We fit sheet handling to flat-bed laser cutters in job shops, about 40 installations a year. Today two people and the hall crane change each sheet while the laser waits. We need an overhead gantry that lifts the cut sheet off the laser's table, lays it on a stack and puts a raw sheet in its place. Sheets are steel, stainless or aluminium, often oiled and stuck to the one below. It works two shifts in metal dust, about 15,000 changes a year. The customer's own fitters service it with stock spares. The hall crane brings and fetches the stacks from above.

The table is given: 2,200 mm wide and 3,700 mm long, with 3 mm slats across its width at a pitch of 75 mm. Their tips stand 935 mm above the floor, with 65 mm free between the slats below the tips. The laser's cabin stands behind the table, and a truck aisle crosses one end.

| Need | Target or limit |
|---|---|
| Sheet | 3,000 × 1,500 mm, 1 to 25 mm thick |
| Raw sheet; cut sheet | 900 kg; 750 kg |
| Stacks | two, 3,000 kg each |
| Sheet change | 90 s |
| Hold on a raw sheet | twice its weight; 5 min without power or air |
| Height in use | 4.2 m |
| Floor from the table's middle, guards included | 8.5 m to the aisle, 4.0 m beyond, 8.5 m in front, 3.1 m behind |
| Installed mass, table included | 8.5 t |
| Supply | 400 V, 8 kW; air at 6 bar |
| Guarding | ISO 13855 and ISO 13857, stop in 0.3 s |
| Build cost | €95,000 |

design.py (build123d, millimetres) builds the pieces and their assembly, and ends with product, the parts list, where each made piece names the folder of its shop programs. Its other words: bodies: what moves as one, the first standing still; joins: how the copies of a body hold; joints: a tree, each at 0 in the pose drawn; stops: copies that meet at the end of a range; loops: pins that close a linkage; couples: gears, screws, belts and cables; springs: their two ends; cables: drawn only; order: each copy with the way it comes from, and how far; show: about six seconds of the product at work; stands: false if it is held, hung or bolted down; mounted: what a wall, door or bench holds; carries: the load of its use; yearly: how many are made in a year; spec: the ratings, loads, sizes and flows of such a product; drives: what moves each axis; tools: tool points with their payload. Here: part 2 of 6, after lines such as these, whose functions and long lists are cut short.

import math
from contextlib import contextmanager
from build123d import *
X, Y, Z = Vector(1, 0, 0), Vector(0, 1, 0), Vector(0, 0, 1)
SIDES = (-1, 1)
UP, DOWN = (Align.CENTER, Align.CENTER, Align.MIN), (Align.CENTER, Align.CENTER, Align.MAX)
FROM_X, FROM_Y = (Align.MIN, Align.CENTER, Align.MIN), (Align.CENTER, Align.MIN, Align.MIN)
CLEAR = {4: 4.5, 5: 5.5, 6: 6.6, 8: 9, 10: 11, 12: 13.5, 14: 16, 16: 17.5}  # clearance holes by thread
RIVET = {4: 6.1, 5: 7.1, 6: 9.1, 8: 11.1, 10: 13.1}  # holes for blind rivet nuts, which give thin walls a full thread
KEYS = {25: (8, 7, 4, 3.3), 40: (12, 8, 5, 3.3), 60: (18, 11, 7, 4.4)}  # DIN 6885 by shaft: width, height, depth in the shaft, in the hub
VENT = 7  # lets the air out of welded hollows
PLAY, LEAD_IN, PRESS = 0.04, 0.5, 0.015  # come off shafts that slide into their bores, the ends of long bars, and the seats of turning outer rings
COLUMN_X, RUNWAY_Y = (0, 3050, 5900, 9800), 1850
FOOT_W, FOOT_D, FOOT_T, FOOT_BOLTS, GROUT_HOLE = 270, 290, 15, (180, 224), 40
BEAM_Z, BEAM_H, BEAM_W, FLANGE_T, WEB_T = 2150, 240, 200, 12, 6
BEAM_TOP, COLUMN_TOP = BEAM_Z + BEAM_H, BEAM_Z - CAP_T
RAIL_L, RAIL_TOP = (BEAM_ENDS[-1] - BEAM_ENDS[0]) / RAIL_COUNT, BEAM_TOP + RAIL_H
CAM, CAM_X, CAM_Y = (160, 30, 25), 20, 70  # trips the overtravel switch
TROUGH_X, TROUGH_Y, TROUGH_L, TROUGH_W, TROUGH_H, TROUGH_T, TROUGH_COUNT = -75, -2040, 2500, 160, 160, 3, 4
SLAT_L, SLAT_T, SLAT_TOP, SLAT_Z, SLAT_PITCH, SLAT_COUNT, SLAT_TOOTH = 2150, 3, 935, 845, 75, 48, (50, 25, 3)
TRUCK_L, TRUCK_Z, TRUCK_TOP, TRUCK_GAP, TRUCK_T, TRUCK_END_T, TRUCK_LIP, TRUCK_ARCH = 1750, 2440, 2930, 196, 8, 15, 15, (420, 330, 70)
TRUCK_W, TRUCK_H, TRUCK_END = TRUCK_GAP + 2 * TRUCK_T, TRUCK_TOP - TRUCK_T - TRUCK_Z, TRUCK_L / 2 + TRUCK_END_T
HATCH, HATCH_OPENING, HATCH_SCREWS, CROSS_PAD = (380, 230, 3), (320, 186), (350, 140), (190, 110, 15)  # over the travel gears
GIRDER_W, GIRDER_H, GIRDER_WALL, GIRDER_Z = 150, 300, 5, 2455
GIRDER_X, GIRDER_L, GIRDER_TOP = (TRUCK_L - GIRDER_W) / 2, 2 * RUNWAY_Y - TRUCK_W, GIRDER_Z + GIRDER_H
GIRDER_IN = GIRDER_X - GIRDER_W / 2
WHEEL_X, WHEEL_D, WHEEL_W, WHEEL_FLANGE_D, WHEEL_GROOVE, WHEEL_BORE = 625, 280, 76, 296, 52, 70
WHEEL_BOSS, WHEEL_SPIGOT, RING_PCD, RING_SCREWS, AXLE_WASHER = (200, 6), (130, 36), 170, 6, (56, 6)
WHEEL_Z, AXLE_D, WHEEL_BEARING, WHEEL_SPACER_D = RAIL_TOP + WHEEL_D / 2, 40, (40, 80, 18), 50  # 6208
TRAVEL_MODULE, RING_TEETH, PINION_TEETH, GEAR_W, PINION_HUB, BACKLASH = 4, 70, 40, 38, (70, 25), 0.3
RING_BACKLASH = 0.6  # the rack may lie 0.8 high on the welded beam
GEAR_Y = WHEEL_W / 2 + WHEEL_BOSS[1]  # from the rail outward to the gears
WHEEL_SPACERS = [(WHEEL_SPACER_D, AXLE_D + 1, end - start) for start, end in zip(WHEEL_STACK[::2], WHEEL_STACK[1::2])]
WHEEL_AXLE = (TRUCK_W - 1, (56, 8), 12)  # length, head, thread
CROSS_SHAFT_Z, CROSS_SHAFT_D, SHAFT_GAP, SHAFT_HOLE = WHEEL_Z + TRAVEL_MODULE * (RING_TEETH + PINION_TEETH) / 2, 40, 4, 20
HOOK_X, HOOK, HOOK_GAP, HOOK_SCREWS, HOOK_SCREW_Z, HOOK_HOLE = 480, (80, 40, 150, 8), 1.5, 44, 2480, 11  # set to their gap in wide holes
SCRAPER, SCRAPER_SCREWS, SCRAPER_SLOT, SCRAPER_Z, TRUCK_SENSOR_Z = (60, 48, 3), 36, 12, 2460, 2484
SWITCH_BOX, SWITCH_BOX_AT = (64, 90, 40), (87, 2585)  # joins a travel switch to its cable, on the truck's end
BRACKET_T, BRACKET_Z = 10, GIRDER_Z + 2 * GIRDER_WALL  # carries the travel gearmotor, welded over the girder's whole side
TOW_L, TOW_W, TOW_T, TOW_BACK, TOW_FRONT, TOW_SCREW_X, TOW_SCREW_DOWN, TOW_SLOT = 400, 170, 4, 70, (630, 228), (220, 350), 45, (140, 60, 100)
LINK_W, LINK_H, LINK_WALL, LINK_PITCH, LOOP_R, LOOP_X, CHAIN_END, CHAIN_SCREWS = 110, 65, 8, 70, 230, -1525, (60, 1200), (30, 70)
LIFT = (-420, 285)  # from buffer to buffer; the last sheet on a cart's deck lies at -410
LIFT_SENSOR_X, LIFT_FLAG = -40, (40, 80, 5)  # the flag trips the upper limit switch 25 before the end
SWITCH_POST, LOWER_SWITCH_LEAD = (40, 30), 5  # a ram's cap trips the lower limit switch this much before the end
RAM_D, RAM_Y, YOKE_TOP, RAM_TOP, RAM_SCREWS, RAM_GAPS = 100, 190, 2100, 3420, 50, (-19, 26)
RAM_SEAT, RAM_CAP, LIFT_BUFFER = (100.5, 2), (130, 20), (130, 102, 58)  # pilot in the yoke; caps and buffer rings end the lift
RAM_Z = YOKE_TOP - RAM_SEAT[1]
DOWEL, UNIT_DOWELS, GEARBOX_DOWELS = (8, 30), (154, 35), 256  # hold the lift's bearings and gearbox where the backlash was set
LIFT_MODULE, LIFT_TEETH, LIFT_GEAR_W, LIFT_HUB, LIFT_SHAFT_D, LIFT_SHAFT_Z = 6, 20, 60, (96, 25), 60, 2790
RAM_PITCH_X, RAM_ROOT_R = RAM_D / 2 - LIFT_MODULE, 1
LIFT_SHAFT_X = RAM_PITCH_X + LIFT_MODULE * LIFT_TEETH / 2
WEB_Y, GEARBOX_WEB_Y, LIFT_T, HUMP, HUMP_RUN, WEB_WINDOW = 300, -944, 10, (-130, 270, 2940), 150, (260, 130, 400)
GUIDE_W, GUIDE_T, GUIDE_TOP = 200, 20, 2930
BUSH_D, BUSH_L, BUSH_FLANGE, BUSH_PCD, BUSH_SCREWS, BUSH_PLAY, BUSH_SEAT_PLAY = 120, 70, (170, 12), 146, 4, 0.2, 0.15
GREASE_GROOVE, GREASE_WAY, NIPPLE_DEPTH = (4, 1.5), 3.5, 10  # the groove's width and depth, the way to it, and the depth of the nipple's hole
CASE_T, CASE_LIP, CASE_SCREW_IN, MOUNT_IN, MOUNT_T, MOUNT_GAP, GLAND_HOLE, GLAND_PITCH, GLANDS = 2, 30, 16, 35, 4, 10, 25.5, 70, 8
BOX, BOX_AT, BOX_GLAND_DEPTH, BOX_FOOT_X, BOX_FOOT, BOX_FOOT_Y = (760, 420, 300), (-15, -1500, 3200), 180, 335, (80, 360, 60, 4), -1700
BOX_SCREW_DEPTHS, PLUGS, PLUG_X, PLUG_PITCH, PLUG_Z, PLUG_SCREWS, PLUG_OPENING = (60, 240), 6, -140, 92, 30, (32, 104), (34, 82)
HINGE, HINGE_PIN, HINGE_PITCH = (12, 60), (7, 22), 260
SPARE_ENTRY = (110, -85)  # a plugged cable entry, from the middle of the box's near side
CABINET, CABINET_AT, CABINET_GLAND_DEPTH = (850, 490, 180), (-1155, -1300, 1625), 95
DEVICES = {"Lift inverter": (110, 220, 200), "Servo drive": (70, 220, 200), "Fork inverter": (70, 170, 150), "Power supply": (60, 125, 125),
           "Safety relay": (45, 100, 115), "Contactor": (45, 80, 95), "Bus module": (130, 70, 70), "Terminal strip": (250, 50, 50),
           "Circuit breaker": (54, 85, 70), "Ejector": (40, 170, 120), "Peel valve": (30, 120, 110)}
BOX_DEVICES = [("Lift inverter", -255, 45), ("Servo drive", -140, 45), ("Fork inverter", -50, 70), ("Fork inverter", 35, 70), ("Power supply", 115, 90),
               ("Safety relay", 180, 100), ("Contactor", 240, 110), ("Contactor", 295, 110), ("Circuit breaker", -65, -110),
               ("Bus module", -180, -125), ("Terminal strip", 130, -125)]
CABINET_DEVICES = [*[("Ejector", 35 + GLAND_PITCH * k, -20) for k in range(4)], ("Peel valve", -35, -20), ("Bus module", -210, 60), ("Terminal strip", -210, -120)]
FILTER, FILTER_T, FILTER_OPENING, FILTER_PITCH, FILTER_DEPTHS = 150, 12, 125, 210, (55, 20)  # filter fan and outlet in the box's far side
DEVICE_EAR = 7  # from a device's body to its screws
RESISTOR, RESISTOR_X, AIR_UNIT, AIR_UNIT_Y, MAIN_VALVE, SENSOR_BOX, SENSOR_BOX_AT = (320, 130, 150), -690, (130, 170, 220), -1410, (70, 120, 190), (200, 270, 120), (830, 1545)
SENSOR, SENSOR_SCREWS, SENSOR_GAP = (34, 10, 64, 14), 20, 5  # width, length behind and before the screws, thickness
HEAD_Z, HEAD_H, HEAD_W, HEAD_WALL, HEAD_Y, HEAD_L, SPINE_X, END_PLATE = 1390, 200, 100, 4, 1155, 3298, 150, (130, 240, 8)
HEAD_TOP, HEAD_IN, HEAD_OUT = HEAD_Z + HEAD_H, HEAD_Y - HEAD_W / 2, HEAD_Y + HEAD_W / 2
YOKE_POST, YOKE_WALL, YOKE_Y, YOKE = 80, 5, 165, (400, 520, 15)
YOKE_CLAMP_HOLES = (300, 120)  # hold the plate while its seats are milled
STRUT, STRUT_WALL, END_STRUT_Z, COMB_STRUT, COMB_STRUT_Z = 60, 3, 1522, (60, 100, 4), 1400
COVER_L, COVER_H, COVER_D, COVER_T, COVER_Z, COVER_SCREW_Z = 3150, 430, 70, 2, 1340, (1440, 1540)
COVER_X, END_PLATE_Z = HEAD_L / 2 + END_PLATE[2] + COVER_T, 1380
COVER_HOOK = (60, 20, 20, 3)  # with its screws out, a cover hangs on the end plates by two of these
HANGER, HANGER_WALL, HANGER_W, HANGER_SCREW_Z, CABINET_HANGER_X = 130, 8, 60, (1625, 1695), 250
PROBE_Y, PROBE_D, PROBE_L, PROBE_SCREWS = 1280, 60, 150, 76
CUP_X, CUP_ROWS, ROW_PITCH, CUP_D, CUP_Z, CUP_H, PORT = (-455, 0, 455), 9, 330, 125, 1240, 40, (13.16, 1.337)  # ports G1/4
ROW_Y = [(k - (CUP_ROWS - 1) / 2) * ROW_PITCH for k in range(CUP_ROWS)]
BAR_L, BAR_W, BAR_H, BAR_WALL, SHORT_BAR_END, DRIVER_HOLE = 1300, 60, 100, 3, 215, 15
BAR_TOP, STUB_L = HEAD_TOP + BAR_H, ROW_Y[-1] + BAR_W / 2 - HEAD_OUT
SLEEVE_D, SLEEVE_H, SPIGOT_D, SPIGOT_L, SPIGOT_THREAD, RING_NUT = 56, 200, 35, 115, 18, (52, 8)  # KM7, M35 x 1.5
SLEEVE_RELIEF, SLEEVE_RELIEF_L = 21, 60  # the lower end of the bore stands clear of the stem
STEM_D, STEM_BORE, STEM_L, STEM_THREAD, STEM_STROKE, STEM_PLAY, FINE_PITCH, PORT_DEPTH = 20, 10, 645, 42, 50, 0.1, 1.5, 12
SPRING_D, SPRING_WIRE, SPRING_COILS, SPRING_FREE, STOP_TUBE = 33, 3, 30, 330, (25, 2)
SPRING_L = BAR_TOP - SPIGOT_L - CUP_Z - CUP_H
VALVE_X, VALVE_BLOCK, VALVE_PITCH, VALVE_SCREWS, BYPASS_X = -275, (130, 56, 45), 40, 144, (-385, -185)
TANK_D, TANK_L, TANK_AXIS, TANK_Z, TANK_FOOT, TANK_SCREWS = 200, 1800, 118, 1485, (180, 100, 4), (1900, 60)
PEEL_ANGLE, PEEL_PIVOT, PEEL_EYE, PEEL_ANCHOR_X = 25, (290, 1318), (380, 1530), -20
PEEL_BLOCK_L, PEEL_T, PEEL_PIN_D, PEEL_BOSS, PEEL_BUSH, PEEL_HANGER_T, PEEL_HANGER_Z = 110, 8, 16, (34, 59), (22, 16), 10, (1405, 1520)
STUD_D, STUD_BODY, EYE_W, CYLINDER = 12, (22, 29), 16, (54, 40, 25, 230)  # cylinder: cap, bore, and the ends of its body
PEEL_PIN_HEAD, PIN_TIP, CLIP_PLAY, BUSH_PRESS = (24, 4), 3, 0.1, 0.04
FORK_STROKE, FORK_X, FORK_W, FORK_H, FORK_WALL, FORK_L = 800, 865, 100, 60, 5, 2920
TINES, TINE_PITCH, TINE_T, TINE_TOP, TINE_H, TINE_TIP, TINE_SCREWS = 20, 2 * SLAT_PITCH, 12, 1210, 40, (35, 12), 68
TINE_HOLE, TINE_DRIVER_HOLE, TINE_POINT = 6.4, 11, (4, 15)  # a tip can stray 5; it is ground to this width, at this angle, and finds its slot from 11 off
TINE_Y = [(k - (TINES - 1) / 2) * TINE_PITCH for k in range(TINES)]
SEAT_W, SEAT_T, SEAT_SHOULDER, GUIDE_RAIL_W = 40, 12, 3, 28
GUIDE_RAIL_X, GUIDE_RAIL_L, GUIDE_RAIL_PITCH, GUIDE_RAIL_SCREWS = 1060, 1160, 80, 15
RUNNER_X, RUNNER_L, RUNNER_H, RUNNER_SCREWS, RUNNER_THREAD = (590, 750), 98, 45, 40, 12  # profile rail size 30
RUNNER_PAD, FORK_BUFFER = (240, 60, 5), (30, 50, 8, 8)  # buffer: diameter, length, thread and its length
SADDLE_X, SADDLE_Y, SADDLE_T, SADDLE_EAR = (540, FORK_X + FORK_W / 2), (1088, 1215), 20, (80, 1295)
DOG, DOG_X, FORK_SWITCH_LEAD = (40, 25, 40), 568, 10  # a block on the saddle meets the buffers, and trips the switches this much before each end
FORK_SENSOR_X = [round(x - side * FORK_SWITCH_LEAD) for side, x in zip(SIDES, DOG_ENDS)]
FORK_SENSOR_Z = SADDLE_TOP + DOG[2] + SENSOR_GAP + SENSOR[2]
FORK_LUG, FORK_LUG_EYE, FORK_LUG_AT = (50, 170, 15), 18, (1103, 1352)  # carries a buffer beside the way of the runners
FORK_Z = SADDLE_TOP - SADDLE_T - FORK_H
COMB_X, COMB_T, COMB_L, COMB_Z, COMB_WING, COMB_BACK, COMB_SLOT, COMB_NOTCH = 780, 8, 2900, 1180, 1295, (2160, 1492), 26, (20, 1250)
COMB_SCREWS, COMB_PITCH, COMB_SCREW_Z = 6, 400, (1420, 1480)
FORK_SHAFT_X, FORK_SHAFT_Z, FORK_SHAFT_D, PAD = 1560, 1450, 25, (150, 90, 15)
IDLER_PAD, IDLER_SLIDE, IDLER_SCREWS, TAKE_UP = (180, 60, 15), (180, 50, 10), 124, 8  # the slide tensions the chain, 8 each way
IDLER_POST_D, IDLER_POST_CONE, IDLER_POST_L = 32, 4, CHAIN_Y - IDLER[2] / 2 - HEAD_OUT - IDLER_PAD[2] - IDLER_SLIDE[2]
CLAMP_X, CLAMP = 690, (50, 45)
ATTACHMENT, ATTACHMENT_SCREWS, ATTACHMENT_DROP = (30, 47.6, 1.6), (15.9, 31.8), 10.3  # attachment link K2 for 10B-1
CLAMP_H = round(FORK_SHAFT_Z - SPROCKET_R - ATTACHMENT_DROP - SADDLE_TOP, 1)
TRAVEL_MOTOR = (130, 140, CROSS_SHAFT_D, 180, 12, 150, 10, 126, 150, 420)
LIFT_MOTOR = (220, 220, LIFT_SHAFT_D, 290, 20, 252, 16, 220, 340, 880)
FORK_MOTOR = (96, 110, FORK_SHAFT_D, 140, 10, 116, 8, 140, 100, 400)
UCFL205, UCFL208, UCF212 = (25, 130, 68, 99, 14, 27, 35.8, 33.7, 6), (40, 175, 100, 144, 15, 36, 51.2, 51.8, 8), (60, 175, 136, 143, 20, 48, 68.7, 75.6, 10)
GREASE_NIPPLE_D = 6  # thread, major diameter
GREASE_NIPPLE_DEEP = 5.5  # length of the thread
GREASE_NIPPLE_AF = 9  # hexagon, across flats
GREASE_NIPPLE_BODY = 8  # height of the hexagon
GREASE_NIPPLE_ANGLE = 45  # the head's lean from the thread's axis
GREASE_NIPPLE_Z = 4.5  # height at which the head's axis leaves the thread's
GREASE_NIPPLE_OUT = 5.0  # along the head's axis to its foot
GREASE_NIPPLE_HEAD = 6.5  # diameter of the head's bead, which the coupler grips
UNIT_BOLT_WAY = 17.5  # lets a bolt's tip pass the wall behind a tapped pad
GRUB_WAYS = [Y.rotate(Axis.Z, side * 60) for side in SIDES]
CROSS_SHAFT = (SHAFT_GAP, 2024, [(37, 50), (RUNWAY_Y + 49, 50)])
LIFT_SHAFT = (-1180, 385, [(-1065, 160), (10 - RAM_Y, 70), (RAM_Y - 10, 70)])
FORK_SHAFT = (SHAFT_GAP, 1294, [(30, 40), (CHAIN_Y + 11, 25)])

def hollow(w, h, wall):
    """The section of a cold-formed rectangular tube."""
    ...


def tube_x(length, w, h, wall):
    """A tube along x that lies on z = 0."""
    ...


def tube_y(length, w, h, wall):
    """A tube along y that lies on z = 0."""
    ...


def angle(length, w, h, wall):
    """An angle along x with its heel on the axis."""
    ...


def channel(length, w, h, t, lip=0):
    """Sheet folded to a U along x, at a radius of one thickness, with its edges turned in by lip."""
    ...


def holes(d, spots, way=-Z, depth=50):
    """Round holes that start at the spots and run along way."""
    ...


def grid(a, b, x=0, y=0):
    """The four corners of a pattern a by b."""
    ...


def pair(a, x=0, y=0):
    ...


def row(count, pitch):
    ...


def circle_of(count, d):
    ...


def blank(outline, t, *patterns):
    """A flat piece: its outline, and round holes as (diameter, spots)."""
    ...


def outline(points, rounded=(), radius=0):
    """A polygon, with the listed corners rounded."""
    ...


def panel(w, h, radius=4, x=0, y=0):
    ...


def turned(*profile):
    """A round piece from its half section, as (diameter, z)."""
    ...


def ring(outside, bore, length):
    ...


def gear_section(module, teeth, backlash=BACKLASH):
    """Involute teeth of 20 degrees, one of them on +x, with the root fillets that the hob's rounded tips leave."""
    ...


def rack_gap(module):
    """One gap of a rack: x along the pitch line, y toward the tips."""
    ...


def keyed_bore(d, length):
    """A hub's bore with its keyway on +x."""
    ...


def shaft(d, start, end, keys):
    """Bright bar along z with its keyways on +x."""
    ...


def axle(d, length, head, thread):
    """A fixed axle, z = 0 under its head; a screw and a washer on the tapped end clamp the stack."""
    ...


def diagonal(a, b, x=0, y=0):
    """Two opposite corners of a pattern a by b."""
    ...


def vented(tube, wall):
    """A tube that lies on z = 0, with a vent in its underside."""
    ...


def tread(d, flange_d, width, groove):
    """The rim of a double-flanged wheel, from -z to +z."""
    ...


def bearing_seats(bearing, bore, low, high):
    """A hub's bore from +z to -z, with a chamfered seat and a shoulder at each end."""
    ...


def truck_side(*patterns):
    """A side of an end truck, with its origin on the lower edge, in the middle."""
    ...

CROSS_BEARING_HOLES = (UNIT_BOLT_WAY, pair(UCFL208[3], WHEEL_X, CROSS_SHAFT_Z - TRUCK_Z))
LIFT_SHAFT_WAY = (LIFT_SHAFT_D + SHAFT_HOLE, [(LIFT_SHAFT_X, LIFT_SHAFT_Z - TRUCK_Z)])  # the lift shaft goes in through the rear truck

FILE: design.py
def make_rear_truck_side():
    return truck_side(CROSS_BEARING_HOLES, LIFT_SHAFT_WAY)


def make_inner_truck_side():
    return truck_side((8, [spot for side in SIDES for spot in pair(HOOK_SCREWS, side * HOOK_X, HOOK_SCREW_Z - TRUCK_Z)]),
                      (GROUT_HOLE, pair(2 * GIRDER_X, y=GIRDER_Z + GIRDER_H / 2 - TRUCK_Z)), LIFT_SHAFT_WAY)


def make_truck_lid():
    shape = panel(2 * TRUCK_END, TRUCK_W + 2 * TRUCK_LIP) - panel(*HATCH_OPENING, 20, WHEEL_X)
    return blank(shape, TRUCK_T, (5, pair(RESISTOR[0] + 2 * DEVICE_EAR, RESISTOR_X)), (6, grid(*HATCH_SCREWS, WHEEL_X)))


def make_hatch():
    return blank(panel(*HATCH[:2], 10), HATCH[2], (CLEAR[6], grid(*HATCH_SCREWS)))


def make_cross_bearing_pad():
    return blank(panel(*CROSS_PAD[:2], 10), CROSS_PAD[2], (CROSS_SHAFT_D + SHAFT_HOLE, [(0, 0)]), (14, pair(UCFL208[3])))


def make_truck_end():
    return blank(panel(TRUCK_W + 2 * TRUCK_LIP, TRUCK_H, 2, y=TRUCK_H / 2), TRUCK_END_T,
                 (5, pair(SCRAPER_SCREWS, y=SCRAPER_Z - TRUCK_Z)), (4, pair(SENSOR_SCREWS, CAM_Y, TRUCK_SENSOR_Z - TRUCK_Z)),
                 (4, [(SWITCH_BOX_AT[0], z) for _, z in ear_screws(SWITCH_BOX[1], SWITCH_BOX_AT[1] - TRUCK_Z)]))


def make_girder():
    with BuildPart() as girder:
        add(tube_y(GIRDER_L, GIRDER_W, GIRDER_H, GIRDER_WALL))
        add(holes(5, [(0, y, GIRDER_H) for y, _ in pair(AIR_UNIT[1] + 2 * DEVICE_EAR, AIR_UNIT_Y)], depth=10), mode=Mode.SUBTRACT)
    return girder.part


def make_wheel():
    (boss_d, _), (spigot_d, spigot_l), half = WHEEL_BOSS, WHEEL_SPIGOT, WHEEL_W / 2
    top, spigot_d = GEAR_Y + spigot_l, spigot_d - PLAY
    with BuildPart() as wheel:
        add(turned(*tread(WHEEL_D, WHEEL_FLANGE_D, WHEEL_W, WHEEL_GROOVE), (boss_d, half), (boss_d, GEAR_Y), (spigot_d, GEAR_Y), (spigot_d, top - 1),
                   (spigot_d - 2, top), *bearing_seats(WHEEL_BEARING, WHEEL_BORE, -half, top)))
        add(holes(10, [(x, y, GEAR_Y) for x, y in circle_of(RING_SCREWS, RING_PCD)], depth=26), mode=Mode.SUBTRACT)
    return wheel.part


def make_gear_ring():
    bore = WHEEL_SPIGOT[0]
    with BuildPart() as gear:
        extrude(gear_section(TRAVEL_MODULE, RING_TEETH, RING_BACKLASH), amount=GEAR_W, dir=Z)
        add(turned((0, 0), (bore + 2, 0), (bore, 1), (bore, GEAR_W), (0, GEAR_W)), mode=Mode.SUBTRACT)
        with Locations(*circle_of(RING_SCREWS, RING_PCD)):
            Hole(CLEAR[10] / 2)
    return gear.part


def pinion(module, teeth, width, hub, bore, screw):
    """Teeth from z = 0, then the hub with a set screw over the key."""
    hub_d, top = hub[0], width + hub[1]
    with BuildPart() as gear:
        extrude(gear_section(module, teeth), amount=width, dir=Z)
        add(turned((0, width), (hub_d, width), (hub_d, top - 1), (hub_d - 2, top), (0, top)))
        add(turned((0, 0), (bore + 2, 0), (bore, 1), (bore, top - 1), (bore + 2, top), (0, top)), mode=Mode.SUBTRACT)
        add(keyed_bore(bore, top), mode=Mode.SUBTRACT)
        add(holes(screw, [(hub_d / 2, 0, width + hub[1] / 2 - 2)], -X, hub_d / 2), mode=Mode.SUBTRACT)
    return gear.part


def make_travel_pinion():
    return pinion(TRAVEL_MODULE, PINION_TEETH, GEAR_W, PINION_HUB, CROSS_SHAFT_D, 8)


def make_wheel_axle():
    return axle(AXLE_D, *WHEEL_AXLE)


def make_axle_washer():
    return blank(Circle(AXLE_WASHER[0] / 2), AXLE_WASHER[1], (CLEAR[12], [(0, 0)]))


def make_inner_wheel_spacer():
    return ring(*WHEEL_SPACERS[0])


def make_middle_wheel_spacer():
    return ring(*WHEEL_SPACERS[1])


def make_outer_wheel_spacer():
    return ring(*WHEEL_SPACERS[2])


def make_cross_shaft():
    return shaft(CROSS_SHAFT_D, *CROSS_SHAFT)


def motor_seat(motor, x=0, y=0, tapped=True):
    """The holes that a gearmotor asks of its plate."""
    bore, spacing, bolt = motor[2], motor[5], motor[6]
    return (bore + SHAFT_HOLE, [(x, y)]), (bolt if tapped else CLEAR[bolt], grid(spacing, spacing, x, y))


def make_travel_motor_plate():
    half, low = GIRDER_IN - WHEEL_X, BRACKET_Z - CROSS_SHAFT_Z
    return blank(outline([(-half, -half), (half - 40, low), (half, low), (half, half), (-half, half)], [0, 3, 4], 10), BRACKET_T, *motor_seat(TRAVEL_MOTOR))


HOOK_Z = BEAM_TOP - FLANGE_T - HOOK_GAP - HOOK[3]


def make_hook():
    with BuildPart() as hook:
        add(angle(*HOOK))
        add(holes(HOOK_HOLE, [(x, 0, z) for x, z in pair(HOOK_SCREWS, y=HOOK_SCREW_Z - HOOK_Z)], Y), mode=Mode.SUBTRACT)
    return hook.part


def make_scraper():
    w, h, t = SCRAPER
    slots = [Pos(spot) * SlotOverall(SCRAPER_SLOT, CLEAR[5], rotation=90) for spot in pair(SCRAPER_SCREWS)]  # it is set 0.5 over the rail
    return blank(panel(w, h, 2, y=RAIL_TOP + 0.5 + h / 2 - SCRAPER_Z) - slots, t)


TOW_Y = -RUNWAY_Y - (TRUCK_W + TOW_W) / 2


def make_tow_arm():
    """Lies on its top face; +y is the front."""
    (reach, drop), bend, chain_y = TOW_FRONT, 2 * TOW_T, TOW_Y - TROUGH_Y
    with BuildPart() as arm:
        with Locations((TOW_L / 2, 0)):
            add(channel(TOW_L, TOW_W, TOW_BACK, TOW_T))
        with BuildSketch(Plane.XZ.offset(-TOW_W / 2)):
            Polygon((0, bend), (TOW_L, bend), (TOW_L, 4 * bend), (reach, drop), (0, drop), align=None)
        extrude(amount=TOW_T)
        add(holes(CLEAR[8], [(x, -TOW_W / 2, TOW_SCREW_DOWN) for x in TOW_SCREW_X], Y, TOW_T), mode=Mode.SUBTRACT)
        add(holes(DRIVER_HOLE, [(x, TOW_W / 2, TOW_SCREW_DOWN) for x in TOW_SCREW_X], -Y, TOW_T), mode=Mode.SUBTRACT)
        add(holes(CLEAR[6], [(CHAIN_SCREWS[0], y, TOW_T) for y, _ in pair(CHAIN_SCREWS[1], chain_y)]), mode=Mode.SUBTRACT)
        extrude(panel(*TOW_SLOT[1:], 10, TOW_SLOT[0], chain_y), amount=TOW_T, mode=Mode.SUBTRACT)
    return arm.part


# ================================================================ lift

def lift_web(*patterns):
    """Spans from girder to girder and rises round the lift shaft."""
    (left, right, top), (window_w, window_h, window_x) = HUMP, WEB_WINDOW
    shape = outline([(-GIRDER_IN, 0), (GIRDER_IN, 0), (GIRDER_IN, GIRDER_H - 20), (right + HUMP_RUN, GIRDER_H - 20), (right, top - GIRDER_Z),
                     (left, top - GIRDER_Z), (left - HUMP_RUN, GIRDER_H - 20), (-GIRDER_IN, GIRDER_H - 20)], [3, 4, 5, 6], 30)
    for side in SIDES:
        shape -= Pos(side * window_x, GIRDER_H / 2 - 10) * SlotOverall(window_w, window_h)
    return blank(shape, LIFT_T, *patterns)


def make_lift_web():
    x, y = LIFT_SHAFT_X, LIFT_SHAFT_Z - GIRDER_Z
    return lift_web((LIFT_SHAFT_D + SHAFT_HOLE, [(x, y)]), (CLEAR[16], grid(UCF212[3], UCF212[3], x, y)), (DOWEL[0], pair(UNIT_DOWELS[0], x, y + UNIT_DOWELS[1])))


def make_gearbox_web():
    x, y = LIFT_SHAFT_X, LIFT_SHAFT_Z - GIRDER_Z
    return lift_web(*motor_seat(LIFT_MOTOR, x, y, tapped=False), (DOWEL[0], pair(GEARBOX_DOWELS, x, y)))


BUSH_SEATS = pair(2 * RAM_Y)
BUSH_SCREW_SPOTS = [(y + a, b) for y, _ in BUSH_SEATS for a, b in circle_of(BUSH_SCREWS, BUSH_PCD)]


def make_guide_plate():
    """Both are welded in on two mandrels that hold their seats in line."""
    return blank(Rectangle(2 * WEB_Y, GUIDE_W), GUIDE_T, (BUSH_D, BUSH_SEATS), (8, BUSH_SCREW_SPOTS), (4, pair(SENSOR_SCREWS, y=-LIFT_SENSOR_X)))


def make_guide_bush():
    """z = 0 under the flange. A nipple in the flange feeds a groove, from which the ram carries grease along the bore and to the pinion."""
    (flange_d, flange_t), bore, d = BUSH_FLANGE, RAM_D + BUSH_PLAY, BUSH_D - BUSH_SEAT_PLAY
    end = flange_t - BUSH_L
    with BuildPart() as bush:
        add(turned((bore + 2, flange_t), (flange_d - 2, flange_t), (flange_d, flange_t - 1), (flange_d, 0), (d, 0), (d, end + 1), (d - 2, end),
                   (bore + 2, end), (bore, end + 1), (bore, flange_t - 1)))
        with Locations(*circle_of(BUSH_SCREWS, BUSH_PCD)):
            Hole(CLEAR[8] / 2)
        with Locations((0, 0, flange_t / 2)):
            Cylinder(bore / 2 + GREASE_GROOVE[1], GREASE_GROOVE[0], mode=Mode.SUBTRACT)
        for hole_d, depth in ((GREASE_NIPPLE_D, NIPPLE_DEPTH), (GREASE_WAY, flange_d / 2)):
            add(holes(hole_d, [(-flange_d / 2, 0, flange_t / 2)], X, depth), mode=Mode.SUBTRACT)
    return bush.part


RAM_GAP_Z = [LIFT_SHAFT_Z - RAM_Z + k * math.pi * LIFT_MODULE for k in range(RAM_GAPS[0], RAM_GAPS[1] + 1)]


def make_round_rack():
    gap = outline([(y, -x) for x, y in rack_gap(LIFT_MODULE)], [1, 2], RAM_ROOT_R)
    with BuildPart() as ram:
        Cylinder(RAM_D / 2, RAM_TOP - RAM_Z, align=UP)
        chamfer(ram.edges().filter_by(GeomType.CIRCLE), LEAD_IN)
        with BuildSketch(Plane.XZ):
            for z in RAM_GAP_Z:
                add(Pos(RAM_PITCH_X, z) * gap)
        extrude(amount=RAM_D / 2, both=True, mode=Mode.SUBTRACT)
        add(holes(12, [(x, y, 0) for x, y in grid(RAM_SCREWS, RAM_SCREWS)], Z, 36), mode=Mode.SUBTRACT)
        add(holes(16, [(0, 0, RAM_TOP - RAM_Z)], depth=40), mode=Mode.SUBTRACT)
    return ram.part


def make_ram_cap():
    """Lands on a buffer ring: it catches the head if the brake slips, and carries it while the drive is off for service."""
    return blank(Circle(RAM_CAP[0] / 2), RAM_CAP[1], (CLEAR[16], [(0, 0)]))


SWITCH_POST_H = RAM_TOP + LIFT[0] + LOWER_SWITCH_LEAD - SENSOR[3] / 2 - GUIDE_TOP
SWITCH_POST_Y = RAM_Y - RAM_CAP[0] / 2 - SENSOR_GAP - SENSOR[2]


def make_switch_post():
    with BuildPart() as post:
        Box(*SWITCH_POST, SWITCH_POST_H, align=UP)
        add(holes(4, [(x, y, SWITCH_POST_H) for x, y in pair(SENSOR_SCREWS)], depth=12), mode=Mode.SUBTRACT)
    return post.part


def make_lift_pinion():
    return pinion(LIFT_MODULE, LIFT_TEETH, LIFT_GEAR_W, LIFT_HUB, LIFT_SHAFT_D, 10)


def make_lift_shaft():
    return shaft(LIFT_SHAFT_D, *LIFT_SHAFT)


# ================================================================ control box and valve cabinet: they lie on their backs, +y is up

def lid_screws(size):
    return [(x, side * (size[1] / 2 - CASE_SCREW_IN)) for x in row(3, size[0] / 2 - 2 * CASE_SCREW_IN) for side in SIDES]


def mount_screws(size):
    return grid(size[0] - 3 * MOUNT_IN, size[1] - 3 * MOUNT_IN)


def device_screws(devices):
    return [(x, y + side * (DEVICES[name][1] / 2 + DEVICE_EAR)) for name, x, y in devices for side in SIDES]


def case_body(size, gland_side, gland_depth):
    w, h, depth = size
    with BuildPart() as body:
        add(channel(w - 2 * CASE_T, h, depth - CASE_T, CASE_T, CASE_LIP))
        add(holes(CLEAR[5], [(x, y, depth) for x, y in lid_screws(size)], depth=10), mode=Mode.SUBTRACT)
        add(holes(GLAND_HOLE, [(x, gland_side * h / 2, gland_depth) for x in row(GLANDS, GLAND_PITCH)], -gland_side * Y), mode=Mode.SUBTRACT)
    return body.part


def case_side(size):
    return panel(size[2] - CASE_T, size[1], 2 * CASE_T)


def ear_screws(h, y=0):
    return [(0, y + side * (h / 2 + DEVICE_EAR)) for side in SIDES]


def mounting_plate(size, devices):
    return blank(panel(size[0] - 2 * MOUNT_IN, size[1] - 2 * MOUNT_IN), MOUNT_T, (CLEAR[5], mount_screws(size)), (4, device_screws(devices)))


def make_box_body():
    with BuildPart() as body:
        add(case_body(BOX, -1, BOX_GLAND_DEPTH))
        add(holes(CLEAR[8], [(side * BOX_FOOT_X, -BOX[1] / 2, z) for side in SIDES for z in BOX_SCREW_DEPTHS], Y), mode=Mode.SUBTRACT)
    return body.part


FILTER_Y = row(2, FILTER_PITCH)
FILTER_SCREWS = [spot for y in FILTER_Y for spot in ear_screws(FILTER, y)]


def make_box_fan_side():
    return blank(case_side(BOX) - [panel(FILTER_OPENING, FILTER_OPENING, y=y) for y in FILTER_Y], CASE_T, (CLEAR[5], FILTER_SCREWS))


def make_box_valve_side():
    return blank(case_side(BOX), CASE_T, (CLEAR[5], ear_screws(MAIN_VALVE[1])), (GLAND_HOLE, [SPARE_ENTRY]))


PLUG_SPOTS = [(PLUG_X + k * PLUG_PITCH, PLUG_Z) for k in range(PLUGS)]
PLUG_SCREW_SPOTS = [spot for x, y in PLUG_SPOTS for spot in diagonal(*PLUG_SCREWS, x, y)]


def make_box_lid():
    shape = panel(*BOX[:2]) - [panel(*PLUG_OPENING, 4, x, y) for x, y in PLUG_SPOTS]
    return blank(shape, CASE_T, (CLEAR[5], lid_screws(BOX)), (RIVET[4], PLUG_SCREW_SPOTS))


def make_box_mounting_plate():
    return mounting_plate(BOX, BOX_DEVICES)


def make_box_foot():
    w, length, h, wall = BOX_FOOT
    with BuildPart() as foot:
        add(tube_y(length, w, h, wall))
        add(holes(RIVET[8], [(0, BOX_AT[1] - depth - BOX_FOOT_Y, h) for depth in BOX_SCREW_DEPTHS], depth=10), mode=Mode.SUBTRACT)
    return foot.part


def make_cabinet_body():
    with BuildPart() as body:
        add(case_body(CABINET, 1, CABINET_GLAND_DEPTH))
        add(holes(CLEAR[8], [(side * CABINET_HANGER_X, z - CABINET_AT[2], CASE_T) for side in SIDES for z in HANGER_SCREW_Z]), mode=Mode.SUBTRACT)
    return body.part


def make_cabinet_side():
    return blank(case_side(CABINET), CASE_T)


def make_cabinet_vent_side():
    """Lets the exhaust of the ejectors out."""
    return blank(case_side(CABINET) - panel(FILTER_OPENING, FILTER_OPENING), CASE_T, (CLEAR[5], ear_screws(FILTER)))


def make_cabinet_lid():
    return blank(panel(*CABINET[:2]), CASE_T, (CLEAR[5], lid_screws(CABINET)))


def make_cabinet_mounting_plate():
    return mounting_plate(CABINET, CABINET_DEVICES)


def make_hanger():
    with BuildPart() as hanger:
        add(angle(HANGER_W, HANGER, HANGER, HANGER_WALL))
        add(holes(8, [(0, 0, z - HEAD_TOP) for z in HANGER_SCREW_Z], Y), mode=Mode.SUBTRACT)
    return hanger.part


# ================================================================ head frame

def make_head_beam():
    """+y is its inner side."""
    with BuildPart() as beam:
        add(tube_x(HEAD_L, HEAD_W, HEAD_H, HEAD_WALL))
        add(holes(FORK_SHAFT_D + SHAFT_HOLE, [(side * FORK_SHAFT_X, -HEAD_W / 2, FORK_SHAFT_Z - HEAD_Z) for side in SIDES], Y, HEAD_W), mode=Mode.SUBTRACT)
        bolts = [spot for side in SIDES for spot in pair(UCFL205[3], side * FORK_SHAFT_X, FORK_SHAFT_Z - HEAD_Z)]
        add(holes(UNIT_BOLT_WAY, [(x, -HEAD_W / 2, z) for x, z in bolts], Y, 10), mode=Mode.SUBTRACT)
        sensors = [spot for side in SIDES for x in FORK_SENSOR_X for spot in pair(SENSOR_SCREWS, side * x, FORK_SENSOR_Z - HEAD_Z)]
        add(holes(4, [(x, HEAD_W / 2, z) for x, z in sensors], -Y, 10), mode=Mode.SUBTRACT)
    return beam.part


def make_spine():
    """A vacuum tank hangs on its +x side."""
    with BuildPart() as spine:
        add(tube_y(2 * HEAD_IN, HEAD_W, HEAD_H, HEAD_WALL))
        add(holes(RIVET[8], [(0, y, HEAD_H) for y in ROW_Y[1:-1]], depth=10), mode=Mode.SUBTRACT)
        add(holes(RIVET[8], [(HEAD_W / 2, y, z) for y, z in grid(*TANK_SCREWS, y=TANK_Z - HEAD_Z)], -X, 10), mode=Mode.SUBTRACT)
        add(holes(VENT, [(0, 0, 0)], Z, 10), mode=Mode.SUBTRACT)
    return spine.part


def make_spine_stub():
    """+y points outward."""
    middle = HEAD_OUT + STUB_L / 2
    with BuildPart() as stub:
        add(tube_y(STUB_L, HEAD_W, HEAD_H, HEAD_WALL))
        add(holes(RIVET[8], [(0, ROW_Y[-1] - middle, HEAD_H)], depth=10), mode=Mode.SUBTRACT)
        add(holes(4, [(0, y, 0) for y, _ in pair(PROBE_SCREWS, PROBE_Y - middle)], Z, 10), mode=Mode.SUBTRACT)
    return stub.part


def make_head_end_plate():
    w, h, t = END_PLATE
    return blank(panel(w, h, y=h / 2), t, (8, [(0, z - END_PLATE_Z) for z in COVER_SCREW_Z]))


def make_strut():
    return vented(tube_y(2 * HEAD_IN, STRUT, STRUT, STRUT_WALL), STRUT_WALL)


COMB_SCREW_SPOTS = [(y, z) for z in COMB_SCREW_Z for y in row(COMB_SCREWS, COMB_PITCH)]


def make_comb_strut():
    with BuildPart() as strut:
        add(vented(tube_y(2 * HEAD_IN, *COMB_STRUT), COMB_STRUT[2]))
        add(holes(RIVET[8], [(COMB_STRUT[0] / 2, y, z - COMB_STRUT_Z) for y, z in COMB_SCREW_SPOTS], -X, 10), mode=Mode.SUBTRACT)
    return strut.part


def make_yoke_post():
    with BuildPart() as post:
        extrude(hollow(YOKE_POST, YOKE_POST, YOKE_WALL), amount=YOKE_TOP - YOKE[2] - HEAD_TOP)
        add(holes(VENT, [(0, YOKE_POST / 2, YOKE_POST)], -Y, 10), mode=Mode.SUBTRACT)
    return post.part


RAM_SCREW_SPOTS = [spot for side in SIDES for spot in grid(RAM_SCREWS, RAM_SCREWS, 0, side * RAM_Y)]


def make_yoke_plate():
    """Both seats of the rams are milled in one plane after welding."""
    with BuildPart() as yoke:
        add(blank(panel(*YOKE[:2], 20), YOKE[2], (CLEAR[12], RAM_SCREW_SPOTS), (CLEAR[8], grid(*YOKE_CLAMP_HOLES))))
        add(holes(RAM_SEAT[0], [(0, side * RAM_Y, YOKE[2]) for side in SIDES], depth=RAM_SEAT[1]), mode=Mode.SUBTRACT)
    return yoke.part


def make_lift_flag():
    return blank(panel(*LIFT_FLAG[:2], 2, y=LIFT_FLAG[1] / 2), LIFT_FLAG[2])


def make_fork_lug():
    """Hangs on the inner wall of the head beam; its origin is the buffer's axis."""
    (w, h, t), eye, wall = FORK_LUG, FORK_LUG_EYE, HEAD_IN - FORK_LUG_AT[0]
    shape = outline([(wall - w, -eye), (eye, -eye), (eye, eye), (wall, 2 * eye), (wall, h - eye), (wall - w, h - eye)], [0, 1, 2, 5], 10)
    return blank(shape, t, (FORK_BUFFER[2], [(0, 0)]))


def make_rail_seat():
    """z = 0 on the head beam. All four seats and their shoulders are milled in one holding of the welded frame."""
    with BuildPart() as seat:
        Box(GUIDE_RAIL_L, SEAT_W, SEAT_T, align=UP)
        with Locations((0, GUIDE_RAIL_W / 2, SEAT_T)):
            Box(GUIDE_RAIL_L, (SEAT_W - GUIDE_RAIL_W) / 2, SEAT_SHOULDER, align=FROM_Y)
        with Locations(*[(x, 0) for x in row(GUIDE_RAIL_SCREWS, GUIDE_RAIL_PITCH)]):
            Hole(4)
    return seat.part


def make_bearing_pad():
    return blank(panel(*PAD[:2]), PAD[2], (FORK_SHAFT_D + SHAFT_HOLE, [(0, 0)]), (14, pair(UCFL205[3])))


def make_idler_pad():
    return blank(panel(*IDLER_PAD[:2]), IDLER_PAD[2], (12, pair(IDLER_SCREWS)))


def make_idler_slide():
    slots = [Pos(spot) * SlotCenterToCenter(2 * TAKE_UP, CLEAR[12]) for spot in pair(IDLER_SCREWS)]
    return blank(panel(*IDLER_SLIDE[:2]) - slots, IDLER_SLIDE[2])


def make_idler_post():
    length, d, cone = IDLER_POST_L, IDLER_POST_D, IDLER_POST_CONE
    return turned((16, 0), (d, 0), (d, length - cone), (d - 2 * cone, length), (16, length))


END_STRUT_X = (HEAD_L - STRUT) / 2 - 2

def make_fork_motor_plate():
    half, x, z = FORK_MOTOR[3] / 2 + 2, END_STRUT_X - STRUT / 2 - FORK_SHAFT_X, END_STRUT_Z - FORK_SHAFT_Z
    shape = outline([(-half, -half), (half + 8, -half), (half + 8, z), (x, z), (x, z + STRUT - 6), (x - 30, z + STRUT - 6), (-half, half)], [0, 1, 6], 8)
    return blank(shape, BRACKET_T, *motor_seat(FORK_MOTOR))


def make_cover():
    """Lies on its outer face; +y is up."""
    with BuildPart() as cover:
        add(channel(COVER_L - 2 * COVER_T, COVER_H, COVER_D, COVER_T))
        with Locations((0, -COVER_H / 2, 0)):
            Box(COVER_L, 4 * COVER_T, 2 * COVER_D, mode=Mode.SUBTRACT)  # the lower edge stays open for the fork's runners
        spots = [(side * HEAD_Y, z - COVER_Z - COVER_H / 2, COVER_T) for side in SIDES for z in COVER_SCREW_Z]
        add(holes(CLEAR[8], spots), mode=Mode.SUBTRACT)
    return cover.part


def make_cover_end():
    return blank(panel(COVER_D, COVER_H - 2 * COVER_T, 2 * COVER_T, y=COVER_T), COVER_T)


def make_cover_hook():
    with BuildPart() as hook:
        add(angle(*COVER_HOOK))
    return hook.part


# ================================================================ suction cups

def cup_bar(start, end):
    with BuildPart() as bar:
        with Locations(((start + end) / 2, 0)):
            add(tube_x(end - start, BAR_W, BAR_H, BAR_WALL))
        add(holes(SPIGOT_D + 0.5, [(x, 0, BAR_H) for x in CUP_X if x < end], depth=BAR_H), mode=Mode.SUBTRACT)
        add(holes(DRIVER_HOLE, [(side * SPINE_X, 0, BAR_H) for side in SIDES], depth=10), mode=Mode.SUBTRACT)
        add(holes(CLEAR[8], [(side * SPINE_X, 0, 0) for side in SIDES], Z, 10), mode=Mode.SUBTRACT)
        add(holes(RIVET[4], [(x, y, BAR_H) for x, y in pair(VALVE_SCREWS, VALVE_X)], depth=10), mode=Mode.SUBTRACT)
    return bar.part


def make_cup_bar():
    return cup_bar(-BAR_L / 2, BAR_L / 2)


def make_short_cup_bar():
    return cup_bar(-BAR_L / 2, SHORT_BAR_END)


def make_stem_sleeve():
    """z = 0 on the bar."""
    bore, step = STEM_D + STEM_PLAY, SLEEVE_RELIEF_L - SPIGOT_L
    return turned((bore + 1, SLEEVE_H), (SLEEVE_D - 4, SLEEVE_H), (SLEEVE_D, SLEEVE_H - 2), (SLEEVE_D, 0), (SPIGOT_D, 0), (SPIGOT_D, 1 - SPIGOT_L),
                  (SPIGOT_D - 2, -SPIGOT_L), (SLEEVE_RELIEF + 1, -SPIGOT_L), (SLEEVE_RELIEF, 0.5 - SPIGOT_L), (SLEEVE_RELIEF, step), (bore, step + 1), (bore, SLEEVE_H - 0.5))


def make_stem():
    """A tube that carries the vacuum, with a G1/4 port at each end and M20 x 1.5 for the stop nut."""
    port = PORT[0]
    return turned((port, 0), (STEM_D - 1, 0), (STEM_D, 0.5), (STEM_D, STEM_L - 1), (STEM_D - 2, STEM_L), (port, STEM_L), (port, STEM_L - PORT_DEPTH),
                  (STEM_BORE, STEM_L - PORT_DEPTH), (STEM_BORE, PORT_DEPTH), (port, PORT_DEPTH))


def make_stem_spring():
    return ring(SPRING_D, SPRING_D - 2 * SPRING_WIRE, SPRING_L)


def make_stop_tube():
    return ring(STOP_TUBE[0], STOP_TUBE[0] - 2 * STOP_TUBE[1], SPRING_L - STEM_STROKE)


def make_peel_block():
    with BuildPart() as block:
        add(tube_x(PEEL_BLOCK_L, BAR_W, BAR_H, BAR_WALL))
        add(holes(SPIGOT_D + 0.5, [(0, 0, BAR_H)], depth=BAR_H), mode=Mode.SUBTRACT)
    return block.part


def make_peel_cheek():
    """Its origin is the pivot."""
    x, z = PEEL_PIVOT
    near, far, low, high = CUP_X[-1] - PEEL_BLOCK_L / 2 - x + 6, CUP_X[-1] + PEEL_BLOCK_L / 2 - x - 6, HEAD_TOP - z, BAR_TOP - z - 12
    shape = outline([(-34, -22), (16, -22), (far, low), (far, high), (near - 10, high)], [0, 1], 20)
    return blank(shape, PEEL_T, (PEEL_PIN_D, [(0, 0)]), (STUD_D + 0.4, [(PEEL_EYE[0] - x, PEEL_EYE[1] - z)]))


def make_peel_hanger():
    x, z = PEEL_PIVOT
    root = SPINE_X + HEAD_W / 2 - x
    shape = outline([(root, PEEL_HANGER_Z[0] - z), (-18, -26), (30, -26), (30, 20), (root + 20, PEEL_HANGER_Z[1] - z), (root, PEEL_HANGER_Z[1] - z)], [1, 2], 22)
    return blank(shape, PEEL_HANGER_T, (PEEL_BOSS[0] + 0.4, [(0, 0)]))


def make_peel_boss():
    (d, length), bore = PEEL_BOSS, PEEL_BUSH[0]
    return turned((bore + 1, 0), (d, 0), (d, length), (bore + 1, length), (bore, length - 0.5), (bore, 0.5))


def make_peel_plate():
    return blank(panel(2 * SPINE_X + HEAD_W + 10, HEAD_H), PEEL_T, (STUD_D + 0.4, [(PEEL_ANCHOR_X, PEEL_EYE[1] - HEAD_Z - HEAD_H / 2)]))


PEEL_PIN_GRIP, STUD_GRIP = BAR_W + 2 * PEEL_T + 0.3, STUD_BODY[1] + EYE_W + 0.3
PIN_CLIP, STUD_CLIP = (12, 23, 1.3), (9, 18.5, 1.1)  # DIN 6799: groove, outside, thickness


def clipped_end(d, grip, clip):
    """The end of a pin: a groove for its E-clip, and a lead-in."""
    groove, back = clip[0], grip + clip[2] + CLIP_PLAY
    return [(d, grip), (groove, grip), (groove, back), (d, back), (d, back + PIN_TIP - 0.5), (d - 1, back + PIN_TIP), (0, back + PIN_TIP)]


def make_peel_pin():
    d, h = PEEL_PIN_HEAD
    return turned((0, -h), (d, -h), (d, 0), (PEEL_PIN_D - PLAY, 0), *clipped_end(PEEL_PIN_D - PLAY, PEEL_PIN_GRIP, PIN_CLIP))


def make_cylinder_stud():
    d, length = STUD_BODY
    return turned((0, 2 - PEEL_T), (STUD_D, 2 - PEEL_T), (STUD_D, 0), (d, 0), (d, length), (STUD_D - PLAY, length), *clipped_end(STUD_D - PLAY, STUD_GRIP, STUD_CLIP))


# ================================================================ forks

TINE_SCREW_SPOTS = [spot for y in TINE_Y for spot in pair(TINE_SCREWS, 0, y)]


def make_fork_beam():
    with BuildPart() as beam:
        add(tube_y(FORK_L, FORK_W, FORK_H, FORK_WALL))
        add(holes(TINE_HOLE, [(x, y, 0) for x, y in TINE_SCREW_SPOTS], Z, 10), mode=Mode.SUBTRACT)
        add(holes(TINE_DRIVER_HOLE, [(x, y, FORK_H) for x, y in TINE_SCREW_SPOTS], depth=10), mode=Mode.SUBTRACT)
    return beam.part


def tine_outline():
    top, tip, half = TINE_TOP - FORK_Z, TINE_TIP[0] - FORK_X, FORK_W / 2 - 5
    return outline([(half, 0), (-half, 0), (-half, top), (tip + 20, top), (tip, top - 4), (tip, top - TINE_TIP[1]), (-half, top - TINE_H), (half, top - TINE_H)], [2, 7], 6)


def make_tine():
    """Its origin lies under the middle of the fork beam."""
    top, tip, cut = TINE_TOP - FORK_Z, TINE_TIP[0] - FORK_X, (TINE_T - TINE_POINT[0]) / 2
    run = cut / math.tan(math.radians(TINE_POINT[1]))
    with BuildPart() as tine:
        extrude(tine_outline(), amount=TINE_T, dir=Z)
        add(holes(6, [(x, 0, TINE_T / 2) for x, _ in pair(TINE_SCREWS)], -Y, 20), mode=Mode.SUBTRACT)
        with BuildSketch(Plane.XZ):
            Polygon((tip, 0), (tip + run, 0), (tip, cut), align=None)
            Polygon((tip, TINE_T), (tip, TINE_T - cut), (tip + run, TINE_T), align=None)
        extrude(amount=TINE_H - top, mode=Mode.SUBTRACT)
    return tine.part


RUNNER_SCREW_SPOTS = [spot for x in RUNNER_X for spot in grid(RUNNER_SCREWS, RUNNER_SCREWS, x, 0)]


def make_saddle():
    """Joins the fork beam to two runners; y is measured outward from the rail."""
    (a, b), (inner, outer), (ear_w, ear) = SADDLE_X, [y - HEAD_Y for y in SADDLE_Y], SADDLE_EAR
    shape = outline([(a, inner), (b, inner), (b, outer), (CLAMP_X + ear_w / 2, outer), (CLAMP_X + ear_w / 2, ear - HEAD_Y),
                     (CLAMP_X - ear_w / 2, ear - HEAD_Y), (CLAMP_X - ear_w / 2, outer), (a, outer)], range(8), 8)
    access = [(FORK_X + x, y - HEAD_Y) for x, y in TINE_SCREW_SPOTS if SADDLE_Y[0] < y < SADDLE_Y[1]]
    return blank(shape, SADDLE_T, (CLEAR[8], RUNNER_SCREW_SPOTS), (DRIVER_HOLE, access))


RUNNER_PAD_X = sum(RUNNER_X) / 2


def make_runner_pad():
    """Both pads of a fork are milled in one plane after welding."""
    with BuildPart() as pad:
        Box(*RUNNER_PAD, align=UP)
        with Locations(*[(x - RUNNER_PAD_X, y) for x, y in RUNNER_SCREW_SPOTS]):
            Hole(CLEAR[8] / 2)
    return pad.part


def make_fork_dog():
    with BuildPart() as dog:
        Box(*DOG, align=UP)
    return dog.part


def make_clamp_post():
    with BuildPart() as post:
        Box(*CLAMP, CLAMP_H, align=UP)
        add(holes(5, [(x, y, CLAMP_H) for x, y in grid(*ATTACHMENT_SCREWS)], depth=14), mode=Mode.SUBTRACT)
    return post.part


def make_comb():
    """Holds the cut sheet back while the tines withdraw through its slots; the notches between them clear the table's slats."""
    (back_l, top), wing = COMB_BACK, COMB_WING - COMB_Z
    half = [(COMB_L / 2, 0), (COMB_L / 2, wing), (back_l / 2, wing), (back_l / 2, top - COMB_Z)]
    with BuildPart() as comb:
        with BuildSketch():
            Polygon(*half, *[(-y, z) for y, z in half[::-1]], align=None)
            with Locations(*[(y, 0) for y in TINE_Y]):
                RectangleRounded(COMB_SLOT, 2 * (TINE_TOP + 3 - COMB_Z), 2, mode=Mode.SUBTRACT)
            with Locations(*[(y, 0) for y in row(2 * TINES - 2, SLAT_PITCH)]):
                RectangleRounded(COMB_NOTCH[0], 2 * (COMB_NOTCH[1] - COMB_Z), 4, mode=Mode.SUBTRACT)
            with Locations(*[(y, z - COMB_Z) for y, z in COMB_SCREW_SPOTS]):
                Circle(CLEAR[8] / 2, mode=Mode.SUBTRACT)
        extrude(amount=COMB_T)
    return comb.part


def make_fork_shaft():
    return shaft(FORK_SHAFT_D, *FORK_SHAFT)


# ================================================================ bought parts

def hexagon(across_flats):
    with BuildSketch() as shape:
        RegularPolygon(across_flats / 2, 6, major_radius=False)
    return shape.sketch


def make_screw(standard, d, length):
    """ISO 4762 cap, 7380 button, 10642 countersunk, 4017 hexagon and 4026 set screws."""
    tip, key = [(0, -length), (d - 1, -length), (d, 0.5 - length)], {4: 3, 5: 4, 6: 5, 8: 6, 10: 8, 12: 10, 14: 12, 16: 14}[d]
    with BuildPart() as screw:
        if standard == 4017:
            across, top = {10: (16, 6.4), 12: (18, 7.5), 14: (21, 8.8), 16: (24, 10)}[d]
            add(turned(*tip, (d, 0), (0, 0)))
            extrude(hexagon(across), amount=top)
        else:
            if standard == 4762:
                head_d = {4: 7, 5: 8.5, 6: 10, 8: 13, 10: 16, 12: 18, 16: 24}[d]
                head, top = [(d, 0), (head_d, 0), (head_d, 0.9 * d), (head_d - 0.2 * d, d)], d
            elif standard == 7380:
                head_d, top = {5: (9.5, 2.75), 6: (10.5, 3.3), 8: (14, 4.4)}[d]
                head, key = [(d, 0), (head_d, 0), (head_d, 0.15 * top), (0.8 * head_d, 0.7 * top), (0.55 * head_d, top)], 0.6 * d
            elif standard == 10642:
                head, top, key = [(d, -0.62 * d), (2.24 * d, 0)], 0, 0.6 * d
            else:
                head, top, key = [(d, 0)], 0, d / 2
            add(turned(*tip, *head, (0, top)))
            extrude(Pos(0, 0, top) * hexagon(key), amount=-0.4 * d, mode=Mode.SUBTRACT)
    return screw.part


def nut(d, across, height):
    with BuildPart() as body:
        extrude(hexagon(across), amount=height)
        Hole(d / 2)
    return body.part


def make_nut():
    return nut(16, 24, 14.8)


def make_rivet_nut(d, wall):
    """As it is set in a wall whose face is z = 0; its small head, which pulls in flush, is left out."""
    body, bulge, end = RIVET[d], RIVET[d] + 2.5, -wall - 1.25 * d
    return turned((d + 0.6, 0), (body, 0), (body, -wall), (bulge, -wall), (bulge, -wall - 1.2), (body, -wall - 1.2), (body, end), (d, end), (d, -wall), (d + 0.6, -wall))


def make_stop_nut():
    with BuildPart() as body:
        add(nut(STEM_D, 30, 18))
        add(turned((STEM_D, 18), (28, 18), (24, 24), (STEM_D, 24)))
    return body.part


def make_ring_nut():
    d, height = RING_NUT
    with BuildPart() as body:
        add(turned((SPIGOT_D, 0), (d - 8, 0), (d, 2), (d, height), (SPIGOT_D, height)))
        with PolarLocations(d / 2, 4):
            Box(4, 5, 2 * height, mode=Mode.SUBTRACT)
    return body.part


def make_anchor(d, grip):
    """A wedge anchor with its washer and nut, z = 0 on the plate that it holds. What lies in the slab is left out."""
    across, height = {10: (16, 8.4), 16: (24, 14.8)}[d]
    with BuildPart() as stud:
        add(turned((0, -grip), (d, -grip), (d, 0), (1.9 * d, 0), (1.9 * d, 0.2 * d), (d, 0.2 * d), (d, height + 0.7 * d), (0.8 * d, height + 0.8 * d), (0, height + 0.8 * d)))
        extrude(Pos(0, 0, 0.2 * d) * hexagon(across), amount=height)
    return stud.part


def make_dowel():
    d, length = DOWEL
    return turned((0, 0), (0.8 * d, 0), (d, 0.1 * d), (d, length - 0.1 * d), (0.8 * d, length), (0, length))


def make_grease_nipple_nipple():
    lean = math.radians(GREASE_NIPPLE_ANGLE)
    along = (math.sin(lean), 0, math.cos(lean))
    with BuildPart() as nipple:
        Cylinder(GREASE_NIPPLE_D / 2, GREASE_NIPPLE_DEEP, align=(Align.CENTER, Align.CENTER, Align.MAX))
        chamfer(nipple.edges().group_by(Axis.Z)[0], 0.6)
        with BuildSketch():
            RegularPolygon(GREASE_NIPPLE_AF / 2, 6, major_radius=False, rotation=30)  # a flat faces +x
        extrude(amount=GREASE_NIPPLE_BODY)
        with BuildSketch(Plane(origin=(0, 0, GREASE_NIPPLE_Z), x_dir=(along[2], 0, -along[0]), z_dir=(0, -1, 0))):  # half the head
            f = GREASE_NIPPLE_OUT
            Polygon((0, 0), (3, 0), (3, f), (2.45, f + 1.4), (2.45, f + 2.8), (GREASE_NIPPLE_HEAD / 2, f + 3.8), (GREASE_NIPPLE_HEAD / 2, f + 4.9), (1.6, f + 7.5), (0, f + 7.5), align=None)
        revolve(axis=Axis((0, 0, GREASE_NIPPLE_Z), along))
        with Locations(Plane(origin=(0, 0, GREASE_NIPPLE_Z), x_dir=(along[2], 0, -along[0]), z_dir=along).offset(GREASE_NIPPLE_OUT + 7.5)):
            Cylinder(1, 1, mode=Mode.SUBTRACT)
            with Locations((0, 0, -0.9)):
                Sphere(0.9)  # the ball that closes it
        with Locations((0, 0, -GREASE_NIPPLE_DEEP)):
            Cylinder(1.25, GREASE_NIPPLE_DEEP + GREASE_NIPPLE_Z, align=(Align.CENTER, Align.CENTER, Align.MIN), mode=Mode.SUBTRACT)
    return nipple.part


def make_hinge_pin():
    """The lower half of a hinge, with its pin; its brass ring is drawn as one with it."""
    (d, length), (pin, lift) = HINGE, HINGE_PIN
    return turned((0, -length / 2), (d / 2, -length / 2), (d, 4 - length / 2), (d, 0), (pin, 0), (pin, lift - 1), (pin - 2, lift), (0, lift))


def make_hinge_socket():
    (d, length), (pin, lift) = HINGE, HINGE_PIN
    return turned((0, lift + 1), (pin + 0.2, lift + 1), (pin + 0.2, 0), (d, 0), (d, length / 2 - 4), (d / 2, length / 2), (0, length / 2))


def make_key(shaft_d, length):
    """Lies along z on the floor of its keyway, at +x of the shaft's axis."""
    width, height, depth, _ = KEYS[shaft_d]
    with BuildPart() as key:
        with BuildSketch(Plane.YZ.offset(shaft_d / 2 - depth)):
            SlotOverall(length, width, rotation=90)
        extrude(amount=height)
    return key.part


def make_clip(groove, outside, thickness):
    with BuildPart() as clip:
        add(ring(outside, groove, thickness))
        Box(outside, 0.85 * groove, thickness, align=FROM_X, mode=Mode.SUBTRACT)
    return clip.part


def raceway(bore, outside, width, play=0):
    """The shoulders and the deep groove of a ball bearing's inner ring."""
    shoulder, groove = bore + 0.3 * (outside - bore) + 2 * play, bore + 0.2 * (outside - bore) + 2 * play
    return [(shoulder, 0.5), (shoulder, width / 3 + play), (groove, width / 3 + play), (groove, 2 * width / 3 - play), (shoulder, 2 * width / 3 - play), (shoulder, width - 0.5)]


def make_inner_ring(bore, outside, width):
    race = raceway(bore, outside, width)
    return turned((bore, width), (bore, 0), (race[0][0], 0), *race[1:-1], (race[0][0], width))


def make_outer_ring(bore, outside, width):
    """With its seals, and its balls as one ring."""
    seal = outside - 0.25 * (outside - bore)
    return turned((seal, 0.5), (seal, 0), (outside, 0), (outside, width), (seal, width), (seal, width - 0.5), *raceway(bore, outside, width, 0.05)[::-1])


def unit_bolts(unit):
    return grid(unit[3], unit[3]) if unit == UCF212 else pair(unit[3])


def make_unit_housing(unit):
    """The cast housing of a flanged bearing unit with its insert's outer ring: oval, or square for the UCF."""
    bore, length, hub, spacing, flange, height, _, rim, _ = unit
    bolts = unit_bolts(unit)
    with BuildPart() as housing:
        with BuildSketch():
            if unit == UCF212:
                RectangleRounded(length, length, (length - spacing) / 2)
            else:
                ear, lean = (length - spacing) / 2, (hub - length + spacing) / spacing
                flank = [(r * lean + x, r * math.sqrt(1 - lean ** 2)) for r, x in ((ear, spacing / 2), (hub / 2, 0))]
                upper = flank + [(-x, y) for x, y in flank[::-1]]
                Polygon(*upper, *[(x, -y) for x, y in upper[::-1]], align=None)
                Circle(hub / 2)
                with Locations(*bolts):
                    Circle(ear)
        extrude(amount=flange)
        add(turned((0, flange), (hub - 4, flange), (0.9 * hub, height), (0, height)))
        add(holes(7, [(0, 0, (flange + height) / 2)], Y, hub / 2 + 6))  # grease nipple
        Hole(rim / 2 + 0.05)
        with Locations(*bolts):
            Hole(9.5 if unit == UCF212 else 8)
        if unit == UCF212:
            with Locations(*pair(UNIT_DOWELS[0], y=UNIT_DOWELS[1])):
                Hole(DOWEL[0] / 2)  # reamed with the web
    return housing.part


def make_unit_ring(unit):
    """The inner ring, which two grub screws lock on the shaft."""
    bore, height, top, rim, grub = unit[0], *unit[5:]
    with BuildPart() as collar:
        add(turned((bore, 2), (rim, 2), (rim, top), (bore, top)))
        for way in GRUB_WAYS:
            add(holes(grub, [(0, 0, (height + top) / 2)], way), mode=Mode.SUBTRACT)
    return collar.part
